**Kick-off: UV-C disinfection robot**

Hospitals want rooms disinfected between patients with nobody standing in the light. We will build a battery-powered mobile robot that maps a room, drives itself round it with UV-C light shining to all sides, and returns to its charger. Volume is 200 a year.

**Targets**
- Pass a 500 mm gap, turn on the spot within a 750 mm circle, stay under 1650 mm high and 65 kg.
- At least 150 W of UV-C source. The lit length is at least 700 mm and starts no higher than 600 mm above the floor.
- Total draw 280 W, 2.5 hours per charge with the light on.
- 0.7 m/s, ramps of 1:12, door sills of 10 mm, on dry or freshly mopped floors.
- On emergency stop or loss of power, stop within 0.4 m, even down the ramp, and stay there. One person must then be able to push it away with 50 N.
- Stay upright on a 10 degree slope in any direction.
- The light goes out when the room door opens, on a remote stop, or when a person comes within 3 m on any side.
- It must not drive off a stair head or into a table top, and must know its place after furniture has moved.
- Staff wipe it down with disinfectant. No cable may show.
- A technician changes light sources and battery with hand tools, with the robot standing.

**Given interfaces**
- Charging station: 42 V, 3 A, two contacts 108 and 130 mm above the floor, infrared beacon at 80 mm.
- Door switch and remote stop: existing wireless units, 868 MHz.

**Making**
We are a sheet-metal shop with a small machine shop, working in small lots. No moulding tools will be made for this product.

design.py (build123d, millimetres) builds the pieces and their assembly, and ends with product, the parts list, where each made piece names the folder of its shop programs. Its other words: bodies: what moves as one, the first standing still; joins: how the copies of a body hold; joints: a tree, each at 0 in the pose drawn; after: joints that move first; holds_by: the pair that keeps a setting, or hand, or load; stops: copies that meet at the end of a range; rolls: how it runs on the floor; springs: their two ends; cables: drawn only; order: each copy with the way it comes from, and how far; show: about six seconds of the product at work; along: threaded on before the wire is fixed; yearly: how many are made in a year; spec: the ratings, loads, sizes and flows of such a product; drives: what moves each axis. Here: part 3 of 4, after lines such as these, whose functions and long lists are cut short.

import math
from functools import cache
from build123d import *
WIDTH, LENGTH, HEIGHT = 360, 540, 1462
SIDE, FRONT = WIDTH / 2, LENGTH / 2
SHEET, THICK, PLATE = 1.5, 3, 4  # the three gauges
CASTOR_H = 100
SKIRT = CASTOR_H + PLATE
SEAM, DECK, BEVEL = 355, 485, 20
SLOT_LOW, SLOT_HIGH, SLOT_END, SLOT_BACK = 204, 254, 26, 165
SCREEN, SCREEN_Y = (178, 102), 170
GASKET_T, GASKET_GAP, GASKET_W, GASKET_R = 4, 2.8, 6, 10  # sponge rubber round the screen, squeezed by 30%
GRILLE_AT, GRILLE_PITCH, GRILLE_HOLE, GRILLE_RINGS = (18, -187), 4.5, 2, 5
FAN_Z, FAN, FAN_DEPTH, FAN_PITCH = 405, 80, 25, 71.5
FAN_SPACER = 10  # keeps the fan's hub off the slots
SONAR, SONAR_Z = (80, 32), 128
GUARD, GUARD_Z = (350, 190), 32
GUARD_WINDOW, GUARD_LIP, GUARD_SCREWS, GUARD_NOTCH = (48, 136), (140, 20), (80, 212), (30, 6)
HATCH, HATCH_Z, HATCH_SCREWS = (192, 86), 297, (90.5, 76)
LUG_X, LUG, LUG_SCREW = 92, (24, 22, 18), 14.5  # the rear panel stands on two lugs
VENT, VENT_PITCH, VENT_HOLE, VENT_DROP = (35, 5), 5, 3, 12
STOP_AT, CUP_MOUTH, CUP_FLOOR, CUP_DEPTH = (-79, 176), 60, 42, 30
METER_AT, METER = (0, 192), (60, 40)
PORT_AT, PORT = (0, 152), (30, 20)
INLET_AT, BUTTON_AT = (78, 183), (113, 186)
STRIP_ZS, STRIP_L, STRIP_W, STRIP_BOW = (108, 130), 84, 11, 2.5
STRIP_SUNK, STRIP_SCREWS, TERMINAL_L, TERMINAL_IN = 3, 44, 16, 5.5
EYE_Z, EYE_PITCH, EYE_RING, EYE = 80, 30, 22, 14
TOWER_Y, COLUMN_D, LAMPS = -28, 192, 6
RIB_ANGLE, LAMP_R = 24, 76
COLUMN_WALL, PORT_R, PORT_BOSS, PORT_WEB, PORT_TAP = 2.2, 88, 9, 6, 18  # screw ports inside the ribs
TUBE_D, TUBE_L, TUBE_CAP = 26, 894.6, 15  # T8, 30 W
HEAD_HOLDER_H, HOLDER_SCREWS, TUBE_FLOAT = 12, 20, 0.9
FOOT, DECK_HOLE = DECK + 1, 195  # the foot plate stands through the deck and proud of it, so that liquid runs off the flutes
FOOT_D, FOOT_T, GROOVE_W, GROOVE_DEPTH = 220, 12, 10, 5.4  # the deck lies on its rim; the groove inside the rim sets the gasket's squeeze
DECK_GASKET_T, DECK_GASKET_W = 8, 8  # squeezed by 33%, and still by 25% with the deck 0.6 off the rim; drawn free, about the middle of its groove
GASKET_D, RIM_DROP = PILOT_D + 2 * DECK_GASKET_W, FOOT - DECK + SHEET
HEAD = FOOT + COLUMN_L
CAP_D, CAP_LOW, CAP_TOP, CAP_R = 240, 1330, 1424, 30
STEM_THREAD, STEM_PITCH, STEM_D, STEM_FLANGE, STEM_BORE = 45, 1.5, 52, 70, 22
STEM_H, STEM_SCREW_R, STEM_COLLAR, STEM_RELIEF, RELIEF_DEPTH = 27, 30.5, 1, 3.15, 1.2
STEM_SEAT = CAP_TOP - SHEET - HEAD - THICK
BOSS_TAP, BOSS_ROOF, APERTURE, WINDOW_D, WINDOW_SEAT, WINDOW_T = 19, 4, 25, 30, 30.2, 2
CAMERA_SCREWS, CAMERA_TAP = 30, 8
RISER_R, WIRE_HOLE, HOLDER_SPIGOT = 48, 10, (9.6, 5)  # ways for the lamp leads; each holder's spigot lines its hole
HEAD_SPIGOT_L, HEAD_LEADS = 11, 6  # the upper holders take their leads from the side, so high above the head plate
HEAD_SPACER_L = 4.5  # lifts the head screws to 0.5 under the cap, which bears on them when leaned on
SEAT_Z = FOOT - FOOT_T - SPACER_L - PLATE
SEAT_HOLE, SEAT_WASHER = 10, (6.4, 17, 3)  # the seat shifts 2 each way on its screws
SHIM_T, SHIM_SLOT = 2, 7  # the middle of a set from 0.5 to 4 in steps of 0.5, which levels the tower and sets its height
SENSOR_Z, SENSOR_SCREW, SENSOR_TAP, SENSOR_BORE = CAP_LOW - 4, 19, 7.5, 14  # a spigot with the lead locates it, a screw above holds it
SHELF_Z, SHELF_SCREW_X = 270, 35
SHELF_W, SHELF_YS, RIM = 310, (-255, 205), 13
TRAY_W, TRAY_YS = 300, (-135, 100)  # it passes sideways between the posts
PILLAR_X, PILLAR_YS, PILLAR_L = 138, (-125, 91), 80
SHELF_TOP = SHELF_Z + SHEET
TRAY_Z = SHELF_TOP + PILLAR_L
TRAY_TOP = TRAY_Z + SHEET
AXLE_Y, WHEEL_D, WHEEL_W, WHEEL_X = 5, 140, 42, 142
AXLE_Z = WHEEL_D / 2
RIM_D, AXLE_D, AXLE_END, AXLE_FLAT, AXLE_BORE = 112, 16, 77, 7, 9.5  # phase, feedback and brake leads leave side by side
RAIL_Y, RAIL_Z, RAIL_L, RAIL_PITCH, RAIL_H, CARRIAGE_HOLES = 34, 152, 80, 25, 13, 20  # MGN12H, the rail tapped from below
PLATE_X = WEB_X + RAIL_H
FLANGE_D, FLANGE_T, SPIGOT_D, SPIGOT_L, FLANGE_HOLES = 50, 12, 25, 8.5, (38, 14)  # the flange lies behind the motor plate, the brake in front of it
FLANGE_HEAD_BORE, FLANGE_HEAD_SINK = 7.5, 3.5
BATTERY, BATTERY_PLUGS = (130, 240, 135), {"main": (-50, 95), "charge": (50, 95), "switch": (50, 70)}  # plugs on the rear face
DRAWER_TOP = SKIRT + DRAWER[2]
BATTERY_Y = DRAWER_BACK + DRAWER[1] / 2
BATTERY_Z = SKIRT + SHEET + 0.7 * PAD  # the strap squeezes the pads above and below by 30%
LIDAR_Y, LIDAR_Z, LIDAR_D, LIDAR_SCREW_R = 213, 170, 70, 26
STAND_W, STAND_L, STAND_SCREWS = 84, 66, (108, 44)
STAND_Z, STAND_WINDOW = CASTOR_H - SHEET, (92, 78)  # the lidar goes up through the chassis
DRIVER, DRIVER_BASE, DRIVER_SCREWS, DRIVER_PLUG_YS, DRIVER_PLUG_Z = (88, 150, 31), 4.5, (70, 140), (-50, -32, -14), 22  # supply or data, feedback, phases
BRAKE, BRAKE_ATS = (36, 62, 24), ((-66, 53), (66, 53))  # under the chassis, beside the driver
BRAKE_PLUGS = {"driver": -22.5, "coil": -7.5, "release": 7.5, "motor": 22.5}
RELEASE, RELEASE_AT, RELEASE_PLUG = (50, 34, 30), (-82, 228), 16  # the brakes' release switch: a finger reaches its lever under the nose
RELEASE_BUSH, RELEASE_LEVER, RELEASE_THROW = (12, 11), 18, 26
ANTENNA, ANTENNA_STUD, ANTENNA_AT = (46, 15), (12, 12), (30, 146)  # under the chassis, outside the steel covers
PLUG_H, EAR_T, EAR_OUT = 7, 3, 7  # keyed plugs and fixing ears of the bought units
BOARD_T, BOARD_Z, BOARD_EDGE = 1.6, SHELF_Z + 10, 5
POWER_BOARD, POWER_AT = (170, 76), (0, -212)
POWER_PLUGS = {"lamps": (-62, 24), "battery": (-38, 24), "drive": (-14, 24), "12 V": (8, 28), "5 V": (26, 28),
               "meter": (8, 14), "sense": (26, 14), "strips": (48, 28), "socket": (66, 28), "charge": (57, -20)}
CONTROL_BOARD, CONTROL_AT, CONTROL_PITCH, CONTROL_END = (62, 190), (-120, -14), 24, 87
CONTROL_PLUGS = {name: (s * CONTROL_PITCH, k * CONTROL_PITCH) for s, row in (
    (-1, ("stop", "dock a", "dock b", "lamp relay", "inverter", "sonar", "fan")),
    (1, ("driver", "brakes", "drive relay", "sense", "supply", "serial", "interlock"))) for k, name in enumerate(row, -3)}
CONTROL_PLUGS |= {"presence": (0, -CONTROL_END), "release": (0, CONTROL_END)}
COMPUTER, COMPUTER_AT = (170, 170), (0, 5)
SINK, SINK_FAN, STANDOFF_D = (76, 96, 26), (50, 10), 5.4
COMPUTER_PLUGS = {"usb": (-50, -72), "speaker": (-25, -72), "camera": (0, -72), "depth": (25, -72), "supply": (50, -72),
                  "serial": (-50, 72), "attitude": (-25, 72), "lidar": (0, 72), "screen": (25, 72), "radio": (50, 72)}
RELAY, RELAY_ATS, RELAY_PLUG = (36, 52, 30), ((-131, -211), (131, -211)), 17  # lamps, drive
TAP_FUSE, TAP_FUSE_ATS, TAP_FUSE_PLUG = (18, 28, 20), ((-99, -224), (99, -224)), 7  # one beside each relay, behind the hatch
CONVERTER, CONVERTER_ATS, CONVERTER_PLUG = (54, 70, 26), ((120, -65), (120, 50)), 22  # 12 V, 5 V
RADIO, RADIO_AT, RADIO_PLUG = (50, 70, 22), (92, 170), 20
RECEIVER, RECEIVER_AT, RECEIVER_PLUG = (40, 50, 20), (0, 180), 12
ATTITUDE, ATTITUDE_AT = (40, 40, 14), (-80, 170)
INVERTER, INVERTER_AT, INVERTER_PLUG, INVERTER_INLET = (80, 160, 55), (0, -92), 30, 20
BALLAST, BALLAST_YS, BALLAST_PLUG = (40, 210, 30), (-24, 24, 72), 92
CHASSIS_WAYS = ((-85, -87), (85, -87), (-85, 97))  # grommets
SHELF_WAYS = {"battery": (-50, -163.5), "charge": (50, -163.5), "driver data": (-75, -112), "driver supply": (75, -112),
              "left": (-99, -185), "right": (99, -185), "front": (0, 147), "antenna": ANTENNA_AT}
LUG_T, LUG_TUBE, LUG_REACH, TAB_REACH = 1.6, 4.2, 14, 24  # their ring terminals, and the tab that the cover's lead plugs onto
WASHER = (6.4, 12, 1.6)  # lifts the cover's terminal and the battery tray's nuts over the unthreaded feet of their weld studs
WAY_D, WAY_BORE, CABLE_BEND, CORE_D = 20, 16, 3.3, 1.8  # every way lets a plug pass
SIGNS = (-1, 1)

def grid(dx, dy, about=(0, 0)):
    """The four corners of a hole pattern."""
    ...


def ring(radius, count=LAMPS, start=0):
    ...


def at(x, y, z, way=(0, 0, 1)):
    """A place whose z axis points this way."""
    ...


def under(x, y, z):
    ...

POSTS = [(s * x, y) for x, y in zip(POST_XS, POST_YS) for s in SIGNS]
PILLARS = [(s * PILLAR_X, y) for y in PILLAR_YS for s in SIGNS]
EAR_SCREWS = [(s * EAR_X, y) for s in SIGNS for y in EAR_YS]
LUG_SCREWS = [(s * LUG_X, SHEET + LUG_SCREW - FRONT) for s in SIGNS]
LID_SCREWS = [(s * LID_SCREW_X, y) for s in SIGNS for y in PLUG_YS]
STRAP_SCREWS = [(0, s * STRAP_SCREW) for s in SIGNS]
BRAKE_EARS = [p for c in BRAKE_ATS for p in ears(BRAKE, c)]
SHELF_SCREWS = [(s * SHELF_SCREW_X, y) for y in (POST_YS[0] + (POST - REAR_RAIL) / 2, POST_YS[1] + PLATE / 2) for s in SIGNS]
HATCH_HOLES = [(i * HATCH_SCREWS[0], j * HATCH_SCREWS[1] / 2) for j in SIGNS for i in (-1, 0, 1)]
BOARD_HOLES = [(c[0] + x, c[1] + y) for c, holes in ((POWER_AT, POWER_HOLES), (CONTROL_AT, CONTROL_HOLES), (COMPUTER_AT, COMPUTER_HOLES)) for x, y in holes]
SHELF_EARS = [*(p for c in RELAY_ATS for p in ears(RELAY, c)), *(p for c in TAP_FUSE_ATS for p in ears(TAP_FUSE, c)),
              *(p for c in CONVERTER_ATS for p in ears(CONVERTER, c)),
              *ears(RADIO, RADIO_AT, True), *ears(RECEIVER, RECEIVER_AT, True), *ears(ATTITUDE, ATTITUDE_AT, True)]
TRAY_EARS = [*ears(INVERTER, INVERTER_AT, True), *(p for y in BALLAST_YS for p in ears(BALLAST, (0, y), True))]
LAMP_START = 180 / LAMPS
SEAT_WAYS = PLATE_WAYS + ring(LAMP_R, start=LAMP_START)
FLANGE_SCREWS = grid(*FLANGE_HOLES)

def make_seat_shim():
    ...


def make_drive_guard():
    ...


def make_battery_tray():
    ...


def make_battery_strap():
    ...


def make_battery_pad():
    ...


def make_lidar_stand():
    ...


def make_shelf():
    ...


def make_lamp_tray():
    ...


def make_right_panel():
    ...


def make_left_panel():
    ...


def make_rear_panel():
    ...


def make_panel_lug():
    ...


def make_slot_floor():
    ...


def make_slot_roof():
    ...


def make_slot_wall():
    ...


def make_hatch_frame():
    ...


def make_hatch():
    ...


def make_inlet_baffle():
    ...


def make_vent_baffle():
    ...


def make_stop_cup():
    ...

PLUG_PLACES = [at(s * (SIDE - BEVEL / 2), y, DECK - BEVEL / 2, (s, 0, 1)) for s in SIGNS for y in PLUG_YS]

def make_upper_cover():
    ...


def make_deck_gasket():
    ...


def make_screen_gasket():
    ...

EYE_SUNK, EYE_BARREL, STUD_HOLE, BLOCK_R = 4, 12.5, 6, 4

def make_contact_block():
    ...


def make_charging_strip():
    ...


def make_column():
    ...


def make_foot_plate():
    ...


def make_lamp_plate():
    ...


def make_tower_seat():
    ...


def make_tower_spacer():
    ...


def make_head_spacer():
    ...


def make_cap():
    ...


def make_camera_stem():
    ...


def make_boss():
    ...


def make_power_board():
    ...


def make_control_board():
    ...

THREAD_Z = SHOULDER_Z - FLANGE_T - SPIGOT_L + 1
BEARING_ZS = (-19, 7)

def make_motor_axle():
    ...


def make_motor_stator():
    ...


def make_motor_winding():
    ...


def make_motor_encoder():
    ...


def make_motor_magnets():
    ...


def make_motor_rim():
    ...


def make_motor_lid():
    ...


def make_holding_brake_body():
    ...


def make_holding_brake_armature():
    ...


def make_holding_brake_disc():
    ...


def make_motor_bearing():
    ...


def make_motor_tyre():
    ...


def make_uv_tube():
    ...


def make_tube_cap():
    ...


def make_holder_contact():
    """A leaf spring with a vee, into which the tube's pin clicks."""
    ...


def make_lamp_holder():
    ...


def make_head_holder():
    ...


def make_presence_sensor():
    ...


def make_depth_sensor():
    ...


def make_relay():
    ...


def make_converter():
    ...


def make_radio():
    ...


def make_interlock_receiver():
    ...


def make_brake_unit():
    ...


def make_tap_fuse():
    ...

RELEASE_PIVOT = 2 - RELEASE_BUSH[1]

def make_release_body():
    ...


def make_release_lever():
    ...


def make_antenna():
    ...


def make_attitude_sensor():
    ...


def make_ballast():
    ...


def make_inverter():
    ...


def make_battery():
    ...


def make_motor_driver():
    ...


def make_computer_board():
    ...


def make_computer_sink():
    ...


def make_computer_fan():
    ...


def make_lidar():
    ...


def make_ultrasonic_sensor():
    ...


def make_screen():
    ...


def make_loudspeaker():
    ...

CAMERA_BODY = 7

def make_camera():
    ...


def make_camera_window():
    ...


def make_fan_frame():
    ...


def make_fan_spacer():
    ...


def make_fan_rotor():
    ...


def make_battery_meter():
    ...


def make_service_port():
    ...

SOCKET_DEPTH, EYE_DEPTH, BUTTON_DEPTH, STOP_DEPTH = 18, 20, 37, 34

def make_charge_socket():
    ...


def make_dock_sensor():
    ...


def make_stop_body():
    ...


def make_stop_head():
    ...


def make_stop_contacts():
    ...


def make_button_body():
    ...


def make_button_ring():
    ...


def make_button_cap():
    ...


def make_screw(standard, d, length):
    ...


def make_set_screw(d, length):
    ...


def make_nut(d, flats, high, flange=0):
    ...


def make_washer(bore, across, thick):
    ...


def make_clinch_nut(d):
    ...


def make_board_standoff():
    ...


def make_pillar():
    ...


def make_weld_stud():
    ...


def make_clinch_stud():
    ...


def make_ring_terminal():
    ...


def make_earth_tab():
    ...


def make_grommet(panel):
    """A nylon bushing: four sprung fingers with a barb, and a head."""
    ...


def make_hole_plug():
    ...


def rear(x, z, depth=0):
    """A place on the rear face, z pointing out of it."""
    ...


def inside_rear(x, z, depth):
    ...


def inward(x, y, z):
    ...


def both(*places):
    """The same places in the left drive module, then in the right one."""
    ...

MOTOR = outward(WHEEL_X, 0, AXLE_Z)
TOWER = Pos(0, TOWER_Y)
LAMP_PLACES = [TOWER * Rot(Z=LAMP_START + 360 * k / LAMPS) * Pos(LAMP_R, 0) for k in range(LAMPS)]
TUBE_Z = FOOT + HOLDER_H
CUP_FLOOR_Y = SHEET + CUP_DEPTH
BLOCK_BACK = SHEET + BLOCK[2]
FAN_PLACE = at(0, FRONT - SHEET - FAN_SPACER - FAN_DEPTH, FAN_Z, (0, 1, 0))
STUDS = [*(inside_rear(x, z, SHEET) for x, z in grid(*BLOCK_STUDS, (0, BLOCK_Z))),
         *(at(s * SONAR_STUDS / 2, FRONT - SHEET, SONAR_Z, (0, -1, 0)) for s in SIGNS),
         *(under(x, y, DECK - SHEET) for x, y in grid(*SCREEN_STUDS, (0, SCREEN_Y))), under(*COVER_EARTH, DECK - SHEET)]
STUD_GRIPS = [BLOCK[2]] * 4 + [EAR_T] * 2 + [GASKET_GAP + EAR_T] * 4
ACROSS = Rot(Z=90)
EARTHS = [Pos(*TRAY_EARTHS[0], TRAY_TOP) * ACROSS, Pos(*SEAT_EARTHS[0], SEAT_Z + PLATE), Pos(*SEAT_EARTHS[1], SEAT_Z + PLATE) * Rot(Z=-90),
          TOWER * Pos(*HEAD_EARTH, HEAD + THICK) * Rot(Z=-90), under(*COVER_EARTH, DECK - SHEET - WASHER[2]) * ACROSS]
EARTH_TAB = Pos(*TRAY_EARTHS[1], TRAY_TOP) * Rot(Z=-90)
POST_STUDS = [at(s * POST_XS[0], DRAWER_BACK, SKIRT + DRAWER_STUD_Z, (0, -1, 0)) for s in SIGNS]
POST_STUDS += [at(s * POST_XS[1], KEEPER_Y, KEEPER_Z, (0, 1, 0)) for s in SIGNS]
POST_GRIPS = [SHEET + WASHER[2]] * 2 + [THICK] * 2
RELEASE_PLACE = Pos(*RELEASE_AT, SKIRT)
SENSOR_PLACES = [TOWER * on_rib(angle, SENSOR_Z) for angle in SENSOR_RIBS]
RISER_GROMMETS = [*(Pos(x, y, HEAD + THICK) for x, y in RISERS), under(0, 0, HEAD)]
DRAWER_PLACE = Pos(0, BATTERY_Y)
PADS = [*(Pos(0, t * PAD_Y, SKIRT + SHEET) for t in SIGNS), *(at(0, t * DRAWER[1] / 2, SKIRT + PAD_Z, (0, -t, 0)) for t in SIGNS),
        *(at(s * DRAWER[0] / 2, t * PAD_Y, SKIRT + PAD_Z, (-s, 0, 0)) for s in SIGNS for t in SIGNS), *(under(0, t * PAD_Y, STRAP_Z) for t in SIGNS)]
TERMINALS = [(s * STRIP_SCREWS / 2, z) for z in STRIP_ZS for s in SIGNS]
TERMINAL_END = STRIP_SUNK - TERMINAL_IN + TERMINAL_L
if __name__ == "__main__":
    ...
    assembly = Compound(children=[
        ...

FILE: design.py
        *[p * make_screw("ISO4762", 4, 16) for p in both(*(inward(PLATE_X - FLANGE_T + FLANGE_HEAD_SINK, y, AXLE_Z + z) for y, z in FLANGE_SCREWS))],  # Flange screw
        *[p * make_set_screw(6, 16) for p in both(Pos(PLATE_X - FLANGE_T / 2, 0, AXLE_Z + AXLE_FLAT + 16))],  # Axle set screw
        *[p * make_nut(16, 24, 8) for p in both(inward(PLATE_X - FLANGE_T, 0, AXLE_Z))],  # Axle nut
        *[p * make_motor_axle() for p in both(MOTOR)],  # Motor axle
        *[p * make_motor_stator() for p in both(MOTOR)],  # Motor stator
        *[p * make_motor_winding() for p in both(MOTOR)],  # Motor winding
        *[p * make_motor_encoder() for p in both(MOTOR)],  # Motor encoder
        *[p * make_motor_magnets() for p in both(MOTOR)],  # Motor magnets
        *[p * make_motor_rim() for p in both(MOTOR)],  # Motor rim
        *[p * make_motor_lid() for p in both(MOTOR)],  # Motor lid
        *[p * make_motor_tyre() for p in both(MOTOR)],  # Motor tyre
        *[p * make_motor_bearing() for p in both(*(MOTOR * Pos(0, 0, z) for z in BEARING_ZS))],  # Motor bearing
        *[p * make_holding_brake_body() for p in both(MOTOR)],  # Holding brake body
        *[p * make_holding_brake_armature() for p in both(MOTOR)],  # Holding brake armature
        *[p * make_holding_brake_disc() for p in both(MOTOR)],  # Holding brake disc
        Pos(0, AXLE_Y, CASTOR_H) * make_motor_driver(),  # Motor driver-1
        *[under(x, y, CASTOR_H - DRIVER_BASE) * make_screw("ISO7380", 4, 8) for x, y in grid(*DRIVER_SCREWS, (0, AXLE_Y))],  # Driver screw

        *[under(x, y, CASTOR_H) * make_brake_unit() for x, y in BRAKE_ATS],  # Brake unit
        *[under(x, y, CASTOR_H - EAR_T) * make_screw("ISO7380", 4, 6) for x, y in BRAKE_EARS],  # Brake screw
        RELEASE_PLACE * make_release_body(),  # Release switch body-1
        RELEASE_PLACE * Pos(0, 0, RELEASE_PIVOT) * Rot(X=RELEASE_THROW / 2) * make_release_lever(),  # Release switch lever-1
        under(*RELEASE_AT, CASTOR_H) * make_nut(RELEASE_BUSH[0], 14, 2.5),  # Release switch nut-1
        Pos(*ANTENNA_AT, CASTOR_H) * make_antenna(),  # Antenna-1
        Pos(*ANTENNA_AT, SKIRT) * make_nut(12, 17, 4),  # Antenna nut-1
        Pos(0, AXLE_Y, GUARD_Z) * make_drive_guard(),  # Drive guard-1
        *[under(x, y, CASTOR_H - SHEET) * make_screw("ISO7380", 4, 5) for x, y in grid(*GUARD_SCREWS, (0, AXLE_Y))],  # Guard screw
        DRAWER_PLACE * Pos(0, 0, SKIRT) * make_battery_tray(),  # Battery tray-1
        *[DRAWER_PLACE * p * make_battery_pad() for p in PADS],  # Battery pad
        DRAWER_PLACE * Pos(0, 0, BATTERY_Z) * make_battery(),  # Battery-1
        DRAWER_PLACE * Pos(0, 0, DRAWER_TOP) * make_battery_strap(),  # Battery strap-1
        *[DRAWER_PLACE * under(x, y, DRAWER_TOP - SHEET) * make_clinch_nut(4) for x, y in STRAP_SCREWS],  # Strap nut
        *[DRAWER_PLACE * Pos(x, y, DRAWER_TOP + THICK) * make_screw("ISO7380", 4, 8) for x, y in STRAP_SCREWS],  # Strap screw
        *[p * Pos(0, 0, SHEET) * make_washer(*WASHER) for p in POST_STUDS[:2]],  # Post washer
        *[p * Pos(0, 0, grip) * make_nut(4, 7, 4.6, 10) for p, grip in zip(POST_STUDS, POST_GRIPS)],  # Post nut
        Pos(0, LIDAR_Y, STAND_Z) * make_lidar_stand(),  # Lidar stand-1
        *[under(x, y, STAND_Z) * make_screw("ISO7380", 4, 6) for x, y in grid(*STAND_SCREWS, (0, LIDAR_Y))],  # Stand screw
        Pos(0, LIDAR_Y, LIDAR_Z) * make_lidar(),  # Lidar-1
        *[under(x, LIDAR_Y + y, LIDAR_Z - SHEET) * make_screw("ISO7380", 3, 6) for x, y in ring(LIDAR_SCREW_R, 3, 90)],  # Lidar screw
        Location() * make_left_panel(),  # Left panel-1
        Location() * make_right_panel(),  # Right panel-1
        rear(0, 0) * make_rear_panel(),  # Rear panel-1
        *[Pos(s * LUG_X, SHEET - FRONT, SKIRT) * make_panel_lug() for s in SIGNS],  # Panel lug
        *[Pos(x, y, SKIRT + SHEET) * make_clinch_nut(4) for x, y in LUG_SCREWS],  # Lug nut
        Location() * make_slot_floor(),  # Slot floor-1
        Location() * make_slot_roof(),  # Slot roof-1
        Pos(0, 0, SLOT_LOW) * make_slot_wall(),  # Slot wall-1
        rear(0, HATCH_Z, SHEET) * make_hatch_frame(),  # Hatch frame-1
        rear(*STOP_AT, CUP_FLOOR_Y) * make_stop_cup(),  # Stop cup-1
        *[p * make_weld_stud() for p in STUDS],  # Weld stud
        *[p * Pos(0, 0, grip) * make_nut(4, 7, 4.6, 10) for p, grip in zip(STUDS, STUD_GRIPS)],  # Stud nut
        *[p * make_clinch_nut(4) for p in [Pos(x, y, SKIRT + SHEET) for x, y in EAR_SCREWS] + [under(x, y, SEAM - SHEET) for x, y in LID_SCREWS]],  # Cover nut
        *[under(x, y, CASTOR_H) * make_screw("ISO7380", 4, 8) for x, y in EAR_SCREWS + LUG_SCREWS],  # Cover screw
        rear(0, HATCH_Z) * make_hatch(),  # Hatch-1
        rear(0, HATCH_Z - VENT_DROP) * make_vent_baffle(),  # Vent baffle-1
        *[rear(x, HATCH_Z + z) * make_screw("ISO7380", 3, 6) for x, z in HATCH_HOLES],  # Hatch screw
        rear(0, 0, SHEET) * make_contact_block(),  # Contact block-1
        *[rear(0, z, STRIP_SUNK) * make_charging_strip() for z in STRIP_ZS],  # Charging strip
        *[inside_rear(x, z, TERMINAL_END) * make_set_screw(3, TERMINAL_L) for x, z in TERMINALS],  # Terminal stud
        *[inside_rear(x, z, BLOCK_BACK + lift) * make_nut(3, 5.5, 2.4) for lift in (0, 2.4) for x, z in TERMINALS],  # Terminal nut
        *[rear(s * EYE_PITCH / 2, EYE_Z, EYE_SUNK) * make_dock_sensor() for s in SIGNS],  # Dock sensor
        *[inside_rear(s * EYE_PITCH / 2, EYE_Z, BLOCK_BACK) * make_nut(12, 17, 4) for s in SIGNS],  # Dock sensor nut
        rear(*METER_AT) * make_battery_meter(),  # Battery meter-1
        rear(*PORT_AT) * make_service_port(),  # Service port-1
        rear(*INLET_AT) * make_charge_socket(),  # Charge socket-1
        inside_rear(*INLET_AT, SHEET) * make_nut(8, 11, 2),  # Socket nut-1
        rear(*BUTTON_AT) * make_button_body(),  # Power button body-1
        rear(*BUTTON_AT) * make_button_ring(),  # Power button ring-1
        rear(*BUTTON_AT) * make_button_cap(),  # Power button cap-1
        inside_rear(*BUTTON_AT, SHEET) * make_nut(19, 22, 3),  # Power button nut-1
        rear(*STOP_AT, CUP_FLOOR_Y) * make_stop_body(),  # Stop button body-1
        rear(*STOP_AT, CUP_FLOOR_Y) * make_stop_head(),  # Stop button head-1
        rear(*STOP_AT, CUP_FLOOR_Y) * make_stop_contacts(),  # Stop button contacts-1
        inside_rear(*STOP_AT, CUP_FLOOR_Y + SHEET) * make_nut(16, 19, 4),  # Stop button nut-1
        at(0, FRONT - SHEET, SONAR_Z, (0, 1, 0)) * make_ultrasonic_sensor(),  # Ultrasonic sensor-1
        Pos(0, sum(SHELF_YS) / 2, SHELF_Z) * make_shelf(),  # Shelf-1
        *[Pos(x, y, SHELF_TOP) * make_screw("ISO7380", 4, 6) for x, y in SHELF_SCREWS],  # Shelf screw
        *[p * make_clinch_nut(4) for p in [under(x, y, SHELF_Z) for x, y in SHELF_EARS] + [under(x, y, TRAY_Z) for x, y in TRAY_EARS]],  # Tray nut
        *[p * make_screw("ISO7380", 4, 8) for p in [Pos(x, y, SHELF_TOP + EAR_T) for x, y in SHELF_EARS] + [Pos(x, y, TRAY_TOP + EAR_T) for x, y in TRAY_EARS]],  # Unit screw
        *[Pos(x, y, SHELF_TOP) * make_grommet(SHEET) for x, y in SHELF_WAYS.values()],  # Grommet
        *[Pos(x, y, SHELF_Z) * make_board_standoff() for x, y in BOARD_HOLES],  # Board standoff
        *[Pos(x, y, BOARD_Z + BOARD_T) * make_screw("ISO7380", 3, 6) for x, y in BOARD_HOLES],  # Board screw
        Pos(*POWER_AT, BOARD_Z) * make_power_board(),  # Power board-1
        Pos(*CONTROL_AT, BOARD_Z) * make_control_board(),  # Control board-1
        Pos(*COMPUTER_AT, BOARD_Z) * make_computer_board(),  # Computer-1
        Pos(*COMPUTER_AT, BOARD_Z + BOARD_T) * make_computer_sink(),  # Computer heat sink-1
        Pos(*COMPUTER_AT, BOARD_Z + BOARD_T + SINK[2]) * make_computer_fan(),  # Computer fan-1
        *[Pos(x, y, SHELF_TOP) * make_relay() for x, y in RELAY_ATS],  # Relay
        *[Pos(x, y, SHELF_TOP) * make_tap_fuse() for x, y in TAP_FUSE_ATS],  # Tap fuse
        Pos(*CONVERTER_ATS[0], SHELF_TOP) * make_converter(),  # Converter 12 V-1
        Pos(*CONVERTER_ATS[1], SHELF_TOP) * make_converter(),  # Converter 5 V-1
        Pos(*RADIO_AT, SHELF_TOP) * ACROSS * make_radio(),  # Radio-1
        Pos(*RECEIVER_AT, SHELF_TOP) * ACROSS * make_interlock_receiver(),  # Interlock receiver-1
        Pos(*ATTITUDE_AT, SHELF_TOP) * ACROSS * make_attitude_sensor(),  # Attitude sensor-1
        *[Pos(x, y, SHELF_TOP) * make_pillar() for x, y in PILLARS],  # Pillar
        *[p * make_screw("ISO7380", 4, 8) for p in [under(x, y, SHELF_Z) for x, y in PILLARS] + [Pos(x, y, TRAY_TOP) for x, y in PILLARS]],  # Pillar screw
        Pos(0, sum(TRAY_YS) / 2, TRAY_Z) * make_lamp_tray(),  # Lamp tray-1
        Pos(*INVERTER_AT, TRAY_TOP) * ACROSS * make_inverter(),  # Inverter-1
        *[Pos(0, y, TRAY_TOP) * ACROSS * make_ballast() for y in BALLAST_YS],  # Ballast
        TOWER * Pos(0, 0, SEAT_Z) * make_tower_seat(),  # Tower seat-1
        *[TOWER * Pos(x, y, SEAT_Z + PLATE) * make_grommet(PLATE) for x, y in SEAT_WAYS],  # Seat grommet
        *[Pos(x, y, SEAT_Z - SHIM_T) * Rot(Z=180 * (x > 0)) * make_seat_shim() for x, y in POSTS],  # Seat shim
        *[Pos(x, y, SEAT_Z + PLATE) * make_washer(*SEAT_WASHER) for x, y in POSTS],  # Seat washer
        *[Pos(x, y, SEAT_Z + PLATE + SEAT_WASHER[2]) * make_screw("ISO4762", 6, 16) for x, y in POSTS],  # Seat screw
        *[TOWER * Pos(x, y, SEAT_Z + PLATE) * make_tower_spacer() for x, y in ring(PORT_R)],  # Tower spacer
        *[TOWER * under(x, y, SEAT_Z) * make_screw("ISO4762", 5, 50) for x, y in ring(PORT_R)],  # Tower screw
        TOWER * Pos(0, 0, FOOT - FOOT_T) * make_foot_plate(),  # Foot plate-1
        TOWER * Pos(0, 0, FOOT - RIM_DROP - (GROOVE_DEPTH + DECK_GASKET_T) / 2) * make_deck_gasket(),  # Deck gasket-1
        TOWER * Pos(0, 0, HEAD) * make_lamp_plate(),  # Lamp plate-1
        *[TOWER * p * make_grommet(THICK) for p in RISER_GROMMETS],  # Riser grommet
        TOWER * Pos(0, 0, FOOT) * make_column(),  # Column-1
        *[TOWER * Pos(x, y, HEAD + THICK) * make_head_spacer() for x, y in ring(PORT_R)],  # Head spacer
        *[TOWER * Pos(x, y, HEAD + THICK + HEAD_SPACER_L) * make_screw("ISO4762", 5, 20) for x, y in ring(PORT_R)],  # Head screw
        *[p * Pos(0, 0, FOOT) * make_lamp_holder() for p in LAMP_PLACES],  # Lamp holder
        *[p * under(0, 0, HEAD) * make_head_holder() for p in LAMP_PLACES],  # Head holder
        *[p * end * Rot(Z=turn) * make_holder_contact() for end in (Pos(0, 0, TUBE_Z), under(0, 0, HEAD - HEAD_HOLDER_H)) for p in LAMP_PLACES for turn in (0, 180)],  # Holder contact
        *[p * Pos(0, s * HOLDER_SCREWS / 2, HEAD + THICK) * make_screw("ISO7380", 3, 8) for p in LAMP_PLACES for s in SIGNS],  # Holder screw
        *[p * under(0, s * HOLDER_SCREWS / 2, FOOT - FOOT_T) * make_screw("ISO7380", 3, 16) for p in LAMP_PLACES for s in SIGNS],  # Foot holder screw
        *[p * make_presence_sensor() for p in SENSOR_PLACES[:-1]],  # Presence sensor
        SENSOR_PLACES[-1] * make_depth_sensor(),  # Depth sensor-1
        *[p * Pos(0, SENSOR_SCREW, EAR_T) * make_screw("ISO7380", 3, 8) for p in SENSOR_PLACES],  # Sensor screw
        *[p * Pos(0, 0, TUBE_Z) * make_uv_tube() for p in LAMP_PLACES],  # UV lamp
        *[p * end * make_tube_cap() for p in LAMP_PLACES for end in (Pos(0, 0, TUBE_Z), under(0, 0, TUBE_Z + TUBE_L))],  # Tube end
        TOWER * Pos(0, 0, HEAD + THICK) * make_camera_stem(),  # Camera stem-1
        *[TOWER * Pos(x, y, HEAD + THICK + PLATE) * make_screw("ISO4762", 3, 8) for x, y in ring(STEM_SCREW_R, 3)],  # Stem screw
        TOWER * Pos(0, 0, HEAD + THICK + STEM_H) * make_camera(),  # Camera-1
        *[TOWER * Pos(s * CAMERA_SCREWS / 2, 0, HEAD + THICK + STEM_H + CAMERA_BODY) * make_screw("ISO4762", 3, 12) for s in SIGNS],  # Camera screw
        TOWER * under(0, 0, CAP_TOP - SHEET) * make_cap(),  # Cap-1
        TOWER * Pos(0, 0, CAP_TOP) * make_boss(),  # Boss-1
        TOWER * Pos(0, 0, HEIGHT) * make_camera_window(),  # Camera window-1
        Location() * make_upper_cover(),  # Upper cover-1
        at(0, FRONT, FAN_Z, (0, 1, 0)) * Rot(Z=180) * make_inlet_baffle(),  # Inlet baffle-1
        *[Pos(x, y, SEAM + SHEET) * make_screw("ISO7380", 4, 6) for x, y in LID_SCREWS],  # Lid screw
        *[p * make_hole_plug() for p in PLUG_PLACES],  # Hole plug
        Pos(0, SCREEN_Y, DECK - SHEET) * make_screen(),  # Screen-1
        Pos(0, SCREEN_Y, DECK - SHEET - GASKET_GAP) * make_screen_gasket(),  # Screen gasket-1
        Pos(*GRILLE_AT, DECK - SHEET) * make_loudspeaker(),  # Loudspeaker-1
        FAN_PLACE * make_fan_frame(),  # Fan frame-1
        FAN_PLACE * make_fan_rotor(),  # Fan rotor-1
        FAN_PLACE * Pos(0, 0, FAN_DEPTH) * make_fan_spacer(),  # Fan spacer-1
        *[FAN_PLACE * Pos(x, y, FAN_DEPTH + FAN_SPACER + SHEET) * make_screw("ISO7380", 4, 40) for x, y in grid(FAN_PITCH, FAN_PITCH)],  # Fan screw
        *[FAN_PLACE * under(x, y, 0) * make_nut(4, 7, 3.2) for x, y in grid(FAN_PITCH, FAN_PITCH)],  # Fan nut
        *[p * Pos(0, 0, -sheet) * make_clinch_stud() for p, sheet in zip([EARTH_TAB, *EARTHS], (SHEET, SHEET, PLATE, PLATE, THICK))],  # Earth stud
        STUDS[-1] * make_washer(*WASHER),  # Earth washer-1
        EARTH_TAB * make_earth_tab(),  # Earth tab-1
        *[p * make_ring_terminal() for p in EARTHS],  # Earth terminal
        *[p * Pos(0, 0, LUG_T) * make_nut(4, 7, 4.6, 10) for p in [*EARTHS, EARTH_TAB]],  # Earth nut
    ])


# ======================================================================== Product

def copies(piece, first, last=None):
    """copies("Post", 4) names all four; copies("Post", 3, 4) the last two."""
    return [f"{piece}-{k}" for k in (range(1, first + 1) if last is None else range(first, last + 1))]


def share(piece, each, k):
    """The copies that belong to module, castor or lamp number k."""
    return copies(piece, each * (k - 1) + 1, each * k)


def made(piece, material, finish, **more):
    return {piece: {"folder": piece.lower().replace(" ", "_"), "material": material, "finish": finish, **more}}


def unit(name, material, finish, grams, **more):
    return {"bought": name, "material": material, "finish": finish, "grams": grams, **more}


def thread(d, pitch, start, end, male=False, xy=(0, 0)):
    return {"male": male, "d": d, "pitch": pitch, "from": [*xy, start], "to": [*xy, end]}


def put(names, way=None, travel=None, **more):
    step = {"put": [names] if isinstance(names, str) else names, **more}
    return step if way is None else {**step, "from": list(way), "travel": travel}


def group(name, *steps):
    return {"group": name, "steps": list(steps)}


def lead(d, finish, *corners, last="frame"):
    """A cable along straight runs, with each corner rounded."""
    points = [Vector(p) for p in corners]
    ways = [(b - a).normalized() for a, b in zip(points, points[1:])]
    through = [(points[0], ways[0])]
    for corner, before, after in zip(points[1:], ways, ways[1:]):
        back = CABLE_BEND * d * math.tan(math.radians(before.get_angle(after)) / 2)
        through += [(corner - before * back, before), (corner + after * back, after)]
    through.append((points[-1], ways[-1]))
    bodies = ["frame"] * (len(through) - 1) + [last]
    return {"d": d, "finish": finish, "through": [[b, [round(v, 2) for v in p], [round(v, 3) for v in w]] for b, (p, w) in zip(bodies, through)]}


def twin(*corners):
    """A red and a black core, side by side."""
    points = [Vector(p) for p in corners]
    ways = [(b - a).normalized() for a, b in zip(points, points[1:])]
    side = ways[0].cross(ways[1]).normalized() * (0.55 * CORE_D)
    offsets = [side]
    for before, after in zip(ways, ways[1:]):
        offsets.append(side - before * (side.dot(after) / (1 + before.dot(after))))
        side -= (before + after) * (side.dot(after) / (1 + before.dot(after)))
    return [lead(CORE_D, finish, *(p + offset * s for p, offset in zip(points, [*offsets, side]))) for s, finish in zip(SIGNS, ("black rubber", "red rubber"))]


def hop(start, end, level, *via):
    """Up from one plug, across at a level, and down or on up to the other."""
    return [start, *((x, y, level) for x, y in (start[:2], *via, end[:2])), end]


def shifted(point, dx, dy):
    return (point[0] + dx, point[1] + dy, *point[2:])


def power(name):
    return (*shifted(POWER_AT, *POWER_PLUGS[name]), BOARD_Z + BOARD_T)


def control(name):
    return (*shifted(CONTROL_AT, *CONTROL_PLUGS[name]), BOARD_Z + BOARD_T)


def computer(name):
    return (*shifted(COMPUTER_AT, *COMPUTER_PLUGS[name]), BOARD_Z + BOARD_T + PLUG_H)


def relay(which, k):
    return (*shifted(RELAY_ATS[which], 0, k * RELAY_PLUG), SHELF_TOP + RELAY[2] + PLUG_H)


def converter(which, k, dx=0):
    return (*shifted(CONVERTER_ATS[which], dx, k * CONVERTER_PLUG), SHELF_TOP + CONVERTER[2] + PLUG_H)


def radio(k):
    return (*shifted(RADIO_AT, k * RADIO_PLUG, 0), SHELF_TOP + RADIO[2] + PLUG_H)


def receiver(k):
    return (*shifted(RECEIVER_AT, k * RECEIVER_PLUG, 0), SHELF_TOP + RECEIVER[2] + PLUG_H)


def brake(s, name, dy=0):
    return (*shifted(BRAKE_ATS[s > 0], 0, BRAKE_PLUGS[name] + dy), CASTOR_H - BRAKE[2] - PLUG_H)


def release(k):
    return (*shifted(RELEASE_AT, k * RELEASE_PLUG, 0), SKIRT + RELEASE[2] + PLUG_H)


def tap_fuse(which, k):
    return (*shifted(TAP_FUSE_ATS[which], 0, k * TAP_FUSE_PLUG), SHELF_TOP + TAP_FUSE[2] + PLUG_H)


def axle(s, dy, inboard=0, dz=0):
    """Where a lead leaves a motor's axle, or a point further in."""
    return (s * (AXLE_END - inboard), AXLE_Y + dy, AXLE_Z + dz)


def driver(s, k):
    return (s * (DRIVER[0] / 2 + PLUG_H), AXLE_Y + DRIVER_PLUG_YS[k], CASTOR_H - DRIVER_PLUG_Z)


def battery(name, dx=0):
    return (BATTERY_PLUGS[name][0] + dx, BATTERY_Y - BATTERY[1] / 2 - PLUG_H, BATTERY_Z + BATTERY_PLUGS[name][1])


def inverter(s):
    return (INVERTER_AT[0] - INVERTER[1] / 2 - PLUG_H, INVERTER_AT[1] + s * INVERTER_INLET, TRAY_TOP + INVERTER_PLUG)


def from_panel(x, z, depth, side, dx, dy, end, level, *via):
    """From a fitting on the rear face, up through a grommet of the shelf, to its plug."""
    way = shifted(SHELF_WAYS[side], dx, dy)
    return [(x, depth - FRONT, z), (x, depth + 15 - FRONT, z), *hop((*way, z), end, level, *via)]


def from_battery(name, way, dx, end, level, *via):
    """From the pack's rear face, in a loop up through the shelf."""
    start, (x, y) = battery(name, dx), shifted(SHELF_WAYS[way], dx, 0)
    return [start, shifted(start, 0, -18), (x, start[1] - 18, SLOT_LOW + 22), *hop((x, y, SLOT_HIGH), end, level, *via)]


def from_below(s, dx, way, end, level, *via):
    """From under the chassis, up through it and the shelf."""
    x, y = shifted(CHASSIS_WAYS[s > 0], dx, 2)
    return [(x, y, SKIRT + 30), *hop((*shifted(SHELF_WAYS[way], dx, 0), SLOT_LOW), end, level, *via)]


def from_driver(s, dx, *route):
    start, rest = driver(s, 0), from_below(s, dx, *route)
    return [start, (rest[0][0], *start[1:]), (*rest[0][:2], start[2]), *rest]


def behind_tray(start, x, end, upper, *via, level=322):
    """From the shelf, up past the rear edge of the lamp tray, which stays free to come out."""
    corner = (x, TRAY_YS[0] - 12, TRAY_TOP)
    return [*hop(start, corner, level)[:-1], *hop(corner, end, upper, *via)[1:]]


def crimp(place, beyond=0):
    """Where the wire leaves a ring terminal, or a point further out."""
    return tuple((place * Pos(LUG_REACH + beyond, 0, LUG_TUBE / 2)).position)


def bond(*corners):
    return lead(2.5, "green and yellow rubber", *corners)


def riser(s, k):
    """One of four places in the grommets of the right or the left riser."""
    return shifted(ring(4, 4, 45)[k], s * RISER_R, TOWER_Y)


def in_column(angle, radius, dz=0, aside=0):
    """A point behind a rib, level with its sensor."""
    return tuple((TOWER * Rot(Z=angle) * Pos(radius, aside, SENSOR_Z + dz)).position)


def from_rib(angle, dz=0):
    """From a sensor's spigot through the neck between two flutes; where a riser stands in the neck, it passes beside it."""
    spigot = in_column(angle, COLUMN_D / 2 - HOLDER_SPIGOT[1], dz)
    return [spigot, in_column(angle, 30, dz)] if angle % 180 else [spigot, in_column(angle, 64, dz), in_column(angle, 50, dz, 8.5), in_column(angle, 36, dz, 12)]


def up_column(start, x, dx, dy, level, angle, dz):
    """From the shelf, beside the camera's lead, up the middle of the column and out to a sensor."""
    return [*behind_tray(start, x, (dx, TOWER_Y + dy, SENSOR_Z + dz), 428, (x, -50), level=level), *from_rib(angle, dz)[::-1]]


def lamp_leads(k, ballast, side, place):
    """Two pairs from a ballast: one to the lower holder, one up the column and over the head plate to the upper one."""
    start = (side * BALLAST_PLUG, BALLAST_YS[ballast], TRAY_TOP + BALLAST[2] + PLUG_H)
    lower, inboard, upper = (shifted(ring(LAMP_R - inset, start=LAMP_START)[k], 0, TOWER_Y) for inset in (0, 14, HOLDER_SPIGOT[0] / 2))
    way, level = riser(side, place), HEAD + THICK + HEAD_LEADS
    return [lead(3, "white silicone", *hop(shifted(start, 3 * side, 0), (*lower, FOOT - HOLDER_SPIGOT[1]), 430 + 4 * (ballast == 0))),
            lead(3, "white silicone", *hop(shifted(start, -3 * side, 0), (*way, FOOT), 416 + 4 * ballast)[:-1],
                 (*way, level), (*inboard, level), (*upper, level))]


WHITE, BLACK, ZINC = "#f2f3f5 paint", "black paint", "zinc steel"
STEEL, THIN_STEEL, ALLOY = "mild steel S235", "steel DC01", "aluminium 6061-T6"
MOTOR_UNIT = "hub motor 5.5 inch, brushless 36 V 150 W, direct drive, Hall sensors and 1024-line encoder on a lead of their own, solid tyre, with spring-applied holding brake 3.2 N m (24 V 0.7 A to open, 8 V to stay open)"
CASTOR_UNIT = "swivel castor, top plate 77 x 67, 75 x 32 polyurethane, 75 kg"
GUIDE_UNIT = "profile rail and carriage miniature 12, long, 80 long, rail tapped M4 from below, 3.72 kN"
LAMP_UNIT = "germicidal UV-C lamp, tube T8 G13 30 W 254 nm"
HOLDER_UNIT = "lamp holder G13, twist lock with sprung contacts, push-in terminals, 250 V 2 A"
STOP_UNIT = "emergency stop button 16 mm, 26 mm head, twist release, 2 NC"
BUTTON_UNIT = "panel push button 19 mm, latching, flush, 5 A, lit ring 24 to 48 V"
RELEASE_UNIT = "toggle switch M12, on-on, six changeover poles, 10 A"
SOCKET_UNIT = "DC barrel socket, panel 5.5 x 2.5, M8, 48 V 5 A"
EYE_UNIT = "infrared docking receiver M12 x 1 with M8 plug, 5 V"
ANTENNA_UNIT = "puck antenna 46 x 15, M12 stud, 2.4 and 5 GHz and 868 MHz, two coaxial leads"
FAN_UNIT = "axial fan 80 x 80 x 25 with plug, 12 V, 64 m3/h"
COMPUTER_UNIT = "industrial mini-ITX computer with heat sink, fan, RS-232 port and 32 GB drive, 12 V 25 W"
FIXED_MOTOR = ("Motor axle", "Motor stator", "Motor winding", "Motor encoder", "Holding brake body")
TURNING_MOTOR = ("Motor magnets", "Motor rim", "Motor lid", "Motor tyre", "Holding brake disc")
SIDES = {1: "left", 2: "right"}
CORNERS = {1: "rear left", 2: "rear right", 3: "front left", 4: "front right"}
X, Y, Z, BACK, BELOW = (1, 0, 0), (0, 1, 0), (0, 0, 1), (0, -1, 0), (0, 0, -1)
ON_SHELF, ON_BOARDS = len(SHELF_EARS), len(BOARD_HOLES)
ON_TRAYS = ON_SHELF + len(TRAY_EARS)


def motor(k, *kinds):
    return [f"{piece}-{k}" for kind in kinds for piece in kind]

def module_steps(k):
    """The rails go onto the milled plate first, which sets them parallel; then they are screwed to the bracket from behind."""
    s = SIGNS[k - 1]
    out, back = (s, 0, 0), (-s, 0, 0)
    anchors, screws = share("Spring anchor", 4, k), share("Anchor screw", 4, k)
    ways = [(0, s * t, 0) for t in SIGNS]
    return [group(f"{SIDES[k]} carrier", put(f"Motor plate-{k}"), *(put(name, ways[i], 30) for i in (0, 1) for name in (anchors[i], screws[i])),
                  *(put([rail, carriage], back, 30) for rail, carriage in zip(share("Guide rail", 2, k), share("Guide carriage", 2, k))),
                  put(share("Carriage screw", 8, k), out, 20)),
            group(f"{SIDES[k]} wheel", put(motor(k, FIXED_MOTOR, TURNING_MOTOR, ["Holding brake armature"]) + share("Motor bearing", 2, k)),
                  put(f"Motor flange-{k}", back, 40), put(f"Axle nut-{k}", back, 20), put(f"Axle set screw-{k}", Z, 20)),
            group(f"{SIDES[k]} drive", put(f"Drive bracket-{k}"), put(share("Travel stop", 2, k), out, 70), put(share("Stop screw", 2, k), back, 20),
                  *(step for i in (0, 1) for step in (put(anchors[2 + i], out, 60), put(screws[2 + i], ways[i], 30), put(share("Anchor nut", 2, k)[i], ways[1 - i], 10))),
                  put(f"@{SIDES[k]} carrier", out, 70), put(share("Rail screw", 6, k), back, 20),
                  put(share("Spring", 2, k), out, 60),  # each is stretched and hooked over its two anchors
                  put(f"@{SIDES[k]} wheel", BELOW, 120), put(share("Flange screw", 4, k), back, 30)),
            put(f"@{SIDES[k]} drive", Z, 460)]


def castor_parts(k):
    return [f"Castor {part}-{k}" for part in ("plate", "fork", "seal", "axle", "hub", "tread")] + share("Castor guard", 2, k)


def holder_parts(k):
    return [f"Lamp holder-{k}" if k <= LAMPS else f"Head holder-{k - LAMPS}", *share("Holder contact", 2, k)]


def lamp_step(k):
    x, y = ring(1, start=LAMP_START)[k - 1]
    turn = {"at": [x * LAMP_R, y * LAMP_R + TOWER_Y, TUBE_Z], "axis": Z, "angle": 90}
    return put([f"UV lamp-{k}", *share("Tube end", 2, k)], (x, y, 0), 60, turn=turn)


product = {
    "name": "UV-C disinfection robot",
    "yearly": 200,
    "pieces": {
        **made("Chassis", STEEL, BLACK), **made("Post", STEEL, BLACK), **made("Post cap", STEEL, BLACK),
        **made("Rear rail", STEEL, BLACK), **made("Front rail", STEEL, BLACK), **made("Keeper bar", STEEL, ZINC),
        **made("Drive bracket", STEEL, ZINC), **made("Motor plate", ALLOY, "anodised aluminium"), **made("Motor flange", ALLOY, "anodised aluminium"),
        **made("Travel stop", "free-cutting steel 11SMnPb30", ZINC), **made("Spring anchor", "free-cutting steel 11SMnPb30", ZINC),
        **made("Spring", "spring steel", "blackened steel"),
        **made("Drive guard", THIN_STEEL, BLACK), **made("Battery tray", THIN_STEEL, ZINC), **made("Battery strap", STEEL, ZINC),
        **made("Battery pad", "foam", "black foam"), **made("Deck gasket", "foam", "grey foam"), **made("Screen gasket", "foam", "grey foam"),
        **made("Lidar stand", THIN_STEEL, ZINC), **made("Shelf", THIN_STEEL, ZINC), **made("Lamp tray", THIN_STEEL, ZINC),
        **made("Left panel", THIN_STEEL, WHITE), **made("Right panel", THIN_STEEL, WHITE), **made("Rear panel", THIN_STEEL, WHITE),
        **made("Slot floor", THIN_STEEL, WHITE), **made("Slot roof", THIN_STEEL, WHITE), **made("Slot wall", THIN_STEEL, WHITE),
        **made("Panel lug", THIN_STEEL, WHITE), **made("Hatch frame", STEEL, WHITE),
        **made("Stop cup", THIN_STEEL, WHITE), **made("Hatch", THIN_STEEL, WHITE), **made("Upper cover", THIN_STEEL, WHITE),
        **made("Inlet baffle", THIN_STEEL, WHITE), **made("Vent baffle", THIN_STEEL, WHITE),
        **made("Contact block", "acetal (POM)", "white plastic"), **made("Charging strip", "copper", "copper"),
        **made("Tower seat", STEEL, ZINC), **made("Seat shim", THIN_STEEL, ZINC), **made("Tower spacer", ALLOY, "aluminium"), **made("Head spacer", ALLOY, "aluminium"),
        **made("Foot plate", ALLOY, "aluminium"), **made("Lamp plate", "aluminium 5052-H32", "aluminium"),  # bare, since they are earthed
        **made("Column", "aluminium 6063-T6", WHITE),  # only the ribs are coated: the flutes stay bright to reflect the UV-C, and the ends to carry the earth
        **made("Cap", "aluminium 3003-H14", WHITE),
        **made("Camera stem", ALLOY, "aluminium", threads=[thread(STEM_THREAD, STEM_PITCH, STEM_SEAT + STEM_COLLAR + STEM_RELIEF, STEM_H, True)]),
        **made("Boss", ALLOY, WHITE, threads=[thread(STEM_THREAD, STEM_PITCH, 0, BOSS_TAP)]),
        **made("Power board", "FR4", "green"), **made("Control board", "FR4", "green"),
        "Motor axle": unit(MOTOR_UNIT, "steel C45", "steel", 133, threads=[thread(AXLE_D, 1.5, AXLE_END - WHEEL_X, THREAD_Z, True)]),
        "Motor stator": unit(MOTOR_UNIT, "electrical steel", "steel", 650),
        "Motor winding": unit(MOTOR_UNIT, "copper", "copper", 230),
        "Motor encoder": unit(MOTOR_UNIT, "FR4", "green", 8),
        "Motor magnets": unit(MOTOR_UNIT, "neodymium magnets in a steel ring", "nickel", 275),
        "Motor rim": unit(MOTOR_UNIT, "aluminium A380", "aluminium", 230),
        "Motor lid": unit(MOTOR_UNIT, "aluminium A380", "aluminium", 92),
        "Motor tyre": unit(MOTOR_UNIT, "rubber", "black rubber", 260),
        "Motor bearing": unit(MOTOR_UNIT, "bearing steel", "steel", 39),
        "Holding brake body": unit(MOTOR_UNIT, STEEL, ZINC, 360),
        "Holding brake armature": unit(MOTOR_UNIT, STEEL, "nitrided grey steel", 85),
        "Holding brake disc": unit(MOTOR_UNIT, "steel disc with linings", "black linings", 20),
        "Castor plate": unit(CASTOR_UNIT, "steel", BLACK, 150),
        "Castor fork": unit(CASTOR_UNIT, "steel", BLACK, 190),
        "Castor seal": unit(CASTOR_UNIT, "pa6", "#d8dcdc plastic", 2),
        "Castor axle": unit(CASTOR_UNIT, "steel", ZINC, 30),
        "Castor hub": unit(CASTOR_UNIT, "pa6", "#d8dcdc plastic", 50),
        "Castor guard": unit(CASTOR_UNIT, "pp", "#9aa2a8 plastic", 4),
        "Castor tread": unit(CASTOR_UNIT, "polyurethane", "#55555e plastic", 55),
        "Guide rail": unit(GUIDE_UNIT, "bearing steel", "ground steel", 52, threads=[thread(4, 0.7, 0, 8, xy=(k * RAIL_PITCH, 0)) for k in (-1, 0, 1)]),
        "Guide carriage": unit(GUIDE_UNIT, "bearing steel", "ground steel", 54, threads=[thread(3, 0.5, RAIL_H, RAIL_H - 3.5, xy=p) for p in grid(CARRIAGE_HOLES, CARRIAGE_HOLES)]),
        "UV lamp": unit(LAMP_UNIT, "glass", "#e4f4ff plastic", 125),
        "Tube end": unit(LAMP_UNIT, "aluminium", "aluminium", 5),
        **{piece: unit(HOLDER_UNIT, "ceramic", "white plastic", grams, threads=[thread(3, 0.5, 0, 6, xy=(0, s * HOLDER_SCREWS / 2)) for s in SIGNS])
           for piece, grams in (("Lamp holder", 15), ("Head holder", 12))},
        "Holder contact": unit(HOLDER_UNIT, "phosphor bronze", "brass", 0.15, flexible=True),
        "Battery": unit("lithium-ion battery pack 10S16P 37 V 20.8 Ah with protection board, thermistor, switch input and separate charge port", "cells in shrink sleeve", "blue plastic", 6700),
        "Motor driver": unit("two-channel hub motor driver, 24 to 48 V, 2 x 15 A, a Hall and encoder socket for each motor, RS485", "aluminium", "black anodised aluminium", 420),
        "Brake unit": unit("brake module for a brushless motor: four-pole changeover relay 15 A, 3 x 4.7 ohm 10 W with their star point on a release plug, coil 12 V; "
                           "holding brake output with varistor and release input, 28 to 48 V in, 24 V 1 A for 0.2 s, then 8 V", "pbt", "black plastic", 100),
        "Release switch body": unit(RELEASE_UNIT, "bakelite", "black plastic", 70, threads=[thread(RELEASE_BUSH[0], 1, 0, -RELEASE_BUSH[1], True)]),
        "Release switch lever": unit(RELEASE_UNIT, "brass", "nickel", 4),
        "Release switch nut": unit(RELEASE_UNIT, "brass", "nickel", 1.2, threads=[thread(RELEASE_BUSH[0], 1, 0, 2.5)]),
        "Tap fuse": unit("covered fuse holder with a blade fuse 1 A 58 V", "pa66", "black plastic", 12),
        "Relay": unit("DC power relay, normally open, 48 V 40 A, coil 12 V", "pbt", "black plastic", 70),
        "Converter 12 V": unit("DC-DC converter 30 to 60 V in, 12 V 6 A out", "aluminium", "aluminium", 160),
        "Converter 5 V": unit("DC-DC converter 30 to 60 V in, 5 V 5 A out", "aluminium", "aluminium", 150),
        "Inverter": unit("sine inverter 36 V to 220 V 400 W, isolated, with fuse, thermal cut-out and remote enable", "aluminium", "aluminium", 850),
        "Ballast": unit("electronic ballast 220 V for 2 x 30 W T8, with end-of-life cut-out", "steel", "white paint", 250),
        "Computer": unit(COMPUTER_UNIT, "FR4", "green", 320),
        "Computer heat sink": unit(COMPUTER_UNIT, "aluminium", "black anodised aluminium", 220),
        "Computer fan": unit(COMPUTER_UNIT, "pbt, glass-filled", "black plastic", 15),
        "Radio": unit("dual-band wireless router module with antenna socket, 5 V 3 W", "abs", "dark grey plastic", 70),
        "Interlock receiver": unit("wireless safety receiver for door switch and remote stop, 868 MHz, two relay contacts, 12 V", "abs", "yellow plastic", 45),
        "Antenna": unit(ANTENNA_UNIT, "abs", "black plastic", 45, threads=[thread(12, 1, 0, ANTENNA_STUD[1], True)]),
        "Antenna nut": unit(ANTENNA_UNIT, "brass", "nickel", 4, threads=[thread(12, 1, 0, 4)]),
        "Attitude sensor": unit("nine-axis attitude sensor, USB 5 V", "aluminium", "#c0281e paint", 30),
        "Lidar": unit("lidar 905 nm, 270 degrees, 20 m, 12 V 3 W", "pc", "black plastic", 260, threads=[thread(3, 0.5, 0, 6, xy=p) for p in ring(LIDAR_SCREW_R, 3, 90)]),
        "Ultrasonic sensor": unit("ultrasonic ranging module 40 kHz, 5 V", "abs", "grey plastic", 35),
        "Presence sensor": unit("infrared presence sensor, thermopile array 130 x 70 degrees, 7 m, 12 V 0.3 W, IP65, two contacts closed while nobody is in view, in and out plugs", "aluminium", "black anodised aluminium", 10),
        "Depth sensor": unit("time-of-flight depth sensor 940 nm, 120 x 70 degrees, 4 m, USB 5 V 1 W, IP65", "aluminium", "black anodised aluminium", 16),
        "Screen": unit("7 inch IPS touch display, glass front, USB 5 V 3 W", "glass", "#16183a plastic", 290),
        "Loudspeaker": unit("small loudspeaker 57 x 16, waterproof Mylar cone, 8 ohm, 1 W", "zinc steel", "black", 40),
        "Camera": unit("camera module 5 megapixel with M12 lens, USB 5 V", "abs", "black plastic", 20),
        "Camera window": unit("glass disc 30 x 2", "glass", "clear", 3.5),
        "Fan frame": unit(FAN_UNIT, "pbt, glass-filled", "black plastic", 44),
        "Fan rotor": unit(FAN_UNIT, "pbt, glass-filled", "dark grey plastic", 30),
        "Fan spacer": unit("spacer frame 80 x 80 x 10, holes on a 71.5 square", "abs", "black plastic", 17),
        "Battery meter": unit("snap-in battery gauge 60 x 40, 10 to 100 V", "abs", "#101028 plastic", 25),
        "Service port": unit("snap-in micro USB panel socket 30 x 20", "abs", "#9a9cb4 plastic", 6),
        "Charge socket": unit(SOCKET_UNIT, "pbt", "black plastic", 3, threads=[thread(8, 0.75, 0, -8, True)]),
        "Socket nut": unit(SOCKET_UNIT, "brass", "nickel", 1, threads=[thread(8, 0.75, 0, 2)]),
        "Dock sensor": unit(EYE_UNIT, "pc", "black plastic", 5, threads=[thread(12, 1, 0, 6 - EYE_DEPTH, True)]),
        "Dock sensor nut": unit(EYE_UNIT, "brass", "nickel", 4, threads=[thread(12, 1, 0, 4)]),
        "Power button body": unit(BUTTON_UNIT, "stainless steel 304", "stainless steel", 22, threads=[thread(19, 1, 0, -16, True)]),
        "Power button ring": unit(BUTTON_UNIT, "pc", "#3050ff plastic", 0.1),
        "Power button cap": unit(BUTTON_UNIT, "stainless steel 304", "stainless steel", 3),
        "Power button nut": unit(BUTTON_UNIT, "brass", "nickel", 4, threads=[thread(19, 1, 0, 3)]),
        "Stop button body": unit(STOP_UNIT, "pa6", "grey plastic", 5, threads=[thread(16, 1, -0.5, -9.5, True)]),
        "Stop button head": unit(STOP_UNIT, "pa6", "#b81828 plastic", 5),
        "Stop button contacts": unit(STOP_UNIT, "pa6", "grey plastic", 6),
        "Stop button nut": unit(STOP_UNIT, "pa6", "grey plastic", 1.5, threads=[thread(16, 1, 0, 4)]),
        "Hole plug": unit("hole plug 16 mm, domed head 22, panel 0.8 to 3.2", "pa66", "white plastic", 0.9),
        **{piece: unit(f"slit snap-in nylon grommet for a 20 mm hole, 16 bore, {panel} mm panel", "pa66", "black plastic", 1)
           for piece, panel in (("Grommet", SHEET), ("Riser grommet", THICK), ("Chassis grommet", PLATE), ("Seat grommet", PLATE))},
        "Board standoff": unit("self-clinching standoff M3 x 10, heavy wall, 5.4 barrel", "steel", ZINC, 1.3, threads=[thread(3, 0.5, BOARD_Z - SHELF_Z, 0)]),
        "Pillar": unit("hexagon standoff M4 x 80, female-female, 8 across flats, brass", "brass", "brass", 35, threads=[thread(4, 0.7, 0, 10), thread(4, 0.7, PILLAR_L, PILLAR_L - 10)]),
        **{piece: unit("weld stud M4 x 12, ISO 13918 PT, steel 4.8, copper plated", STEEL, "copper plated steel", 1.04, threads=[thread(4, 0.7, 2, 12, True)])
           for piece in ("Weld stud", "Post stud")},
        **{piece: unit("serrated flange nut M4, class 8, zinc plated", "steel, class 8", ZINC, 1.46, threads=[thread(4, 0.7, 0, 4.6)]) for piece in ("Stud nut", "Post nut", "Earth nut")},
        "Earth terminal": unit("bare ring terminal 2.5 mm2, M4", "copper, tinned", "tin", 1.2),
        "Seat washer": unit("heavy washer 6.4 x 17 x 3, DIN 7349, zinc plated", "steel", ZINC, 4.6),
        "Hatch screw": {"bought": "ISO7380 M3x6", "finish": "stainless steel"},
        "Earth tab": unit("earth tab 6.3 x 0.8 for M4, with its locking receptacle", "brass, tinned", "tin", 2),
        "Castor bolt": unit("hex flange bolt M6 x 12, class 8.8, zinc plated, DIN 6921", "steel, class 8.8", ZINC, 7.5, threads=[thread(6, 1, -2, -12, True)]),
        **{piece: {"bought": name} for name, pieces in {
            "CLINCH M6": ["Chassis nut", "Castor nut"], "CLINCH M4": ["Cover nut", "Lug nut", "Strap nut", "Tray nut"],
            "STUD M4x12": ["Earth stud"], "ISO7089 M6": ["Earth washer", "Post washer"],
            "ISO4032 M3": ["Terminal nut"], "ISO4032 M4": ["Anchor nut", "Fan nut"], "ISO4035 M16x1.5": ["Axle nut"],
            "ISO4026 M3x16": ["Terminal stud"], "ISO4026 M6x16": ["Axle set screw"],
            "ISO4762 M3x8": ["Carriage screw", "Stem screw"], "ISO4762 M3x12": ["Camera screw"], "ISO4762 M4x8": ["Rail screw"], "ISO4762 M4x16": ["Flange screw"],
            "ISO4762 M4x25": ["Anchor screw"], "ISO4762 M5x12": ["Stop screw"], "ISO4762 M5x20": ["Head screw"], "ISO4762 M5x50": ["Tower screw"],
            "ISO4762 M6x12": ["Bracket screw"], "ISO4762 M6x16": ["Seat screw"],
            "ISO7380 M3x6": ["Lidar screw", "Board screw"], "ISO7380 M3x8": ["Holder screw", "Sensor screw"], "ISO7380 M3x16": ["Foot holder screw"],
            "ISO7380 M4x5": ["Guard screw"], "ISO7380 M4x6": ["Brake screw", "Stand screw", "Shelf screw", "Lid screw"],
            "ISO7380 M4x8": ["Driver screw", "Strap screw", "Unit screw", "Pillar screw", "Cover screw"], "ISO7380 M4x40": ["Fan screw"],
        }.items() for piece in pieces},
    },
    "bodies": {
        "frame": ["Chassis-1"],
        **{f"{side} carrier": [*motor(k, FIXED_MOTOR, ("Motor plate", "Motor flange", "Axle nut", "Axle set screw")), *share("Guide carriage", 2, k),
                               *share("Carriage screw", 8, k), *share("Flange screw", 4, k), *share("Spring anchor", 4, k)[:2], *share("Anchor screw", 4, k)[:2]]
           for k, side in SIDES.items()},
        **{f"{side} wheel": motor(k, TURNING_MOTOR) + share("Motor bearing", 2, k) for k, side in SIDES.items()},
        **{f"{side} armature": [f"Holding brake armature-{k}"] for k, side in SIDES.items()},
        **{f"{corner} fork": castor_parts(k)[1:4] for k, corner in CORNERS.items()},
        **{f"{corner} castor": castor_parts(k)[4:] for k, corner in CORNERS.items()},
        "stop head": ["Stop button head-1"], "power cap": ["Power button cap-1"], "release lever": ["Release switch lever-1"], "fan rotor": ["Fan rotor-1"],
    },
    "joins": [
        # MIG on the frame, TIG on the covers, capacitor discharge for the studs
        # The corners of the upper cover and of the battery tray are welded shut and dressed; they are drawn as folded
        *[[post, other, "weld"] for post, cap in zip(copies("Post", 4), copies("Post cap", 4)) for other in ("Chassis-1", cap)],
        *[[post, rail, "weld"] for k, rail in ((1, "Rear rail-1"), (2, "Front rail-1")) for post in share("Post", 2, k)],
        *[[f"Post stud-{k}", f"Post-{k}", "weld"] for k in CORNERS],
        *[[panel, other, "weld"] for panel in ("Left panel-1", "Right panel-1") for other in ("Slot floor-1", "Slot roof-1")],
        ["Slot wall-1", "Slot floor-1", "weld"], ["Slot wall-1", "Slot roof-1", "weld"],
        ["Inlet baffle-1", "Upper cover-1", "weld"], ["Vent baffle-1", "Hatch-1", "weld"],
        *[[piece, "Rear panel-1", "weld"] for piece in ("Hatch frame-1", "Stop cup-1", *copies("Panel lug", 2))],
        *[[stud, sheet, "weld"] for stud, sheet in zip(copies("Weld stud", 11), ["Rear panel-1"] * 4 + ["Slot floor-1"] * 2 + ["Upper cover-1"] * 5)],
        *[[nut, "Chassis-1", "press"] for nut in copies("Chassis nut", 8) + copies("Castor nut", 16)],
        *[[nut, "Battery tray-1", "press"] for nut in copies("Strap nut", 2)],
        *[[f"Lug nut-{k}", f"Panel lug-{k}", "press"] for k in (1, 2)],
        *[[stud, sheet, "press"] for stud, sheet in zip(copies("Earth stud", 5), ["Lamp tray-1"] * 2 + ["Tower seat-1"] * 2 + ["Lamp plate-1"])],
        *[[nut, f"{side} panel-1", "press"] for nut, side in zip(copies("Cover nut", 10), ["Left"] * 2 + ["Right"] * 2 + ["Left"] * 3 + ["Right"] * 3)],
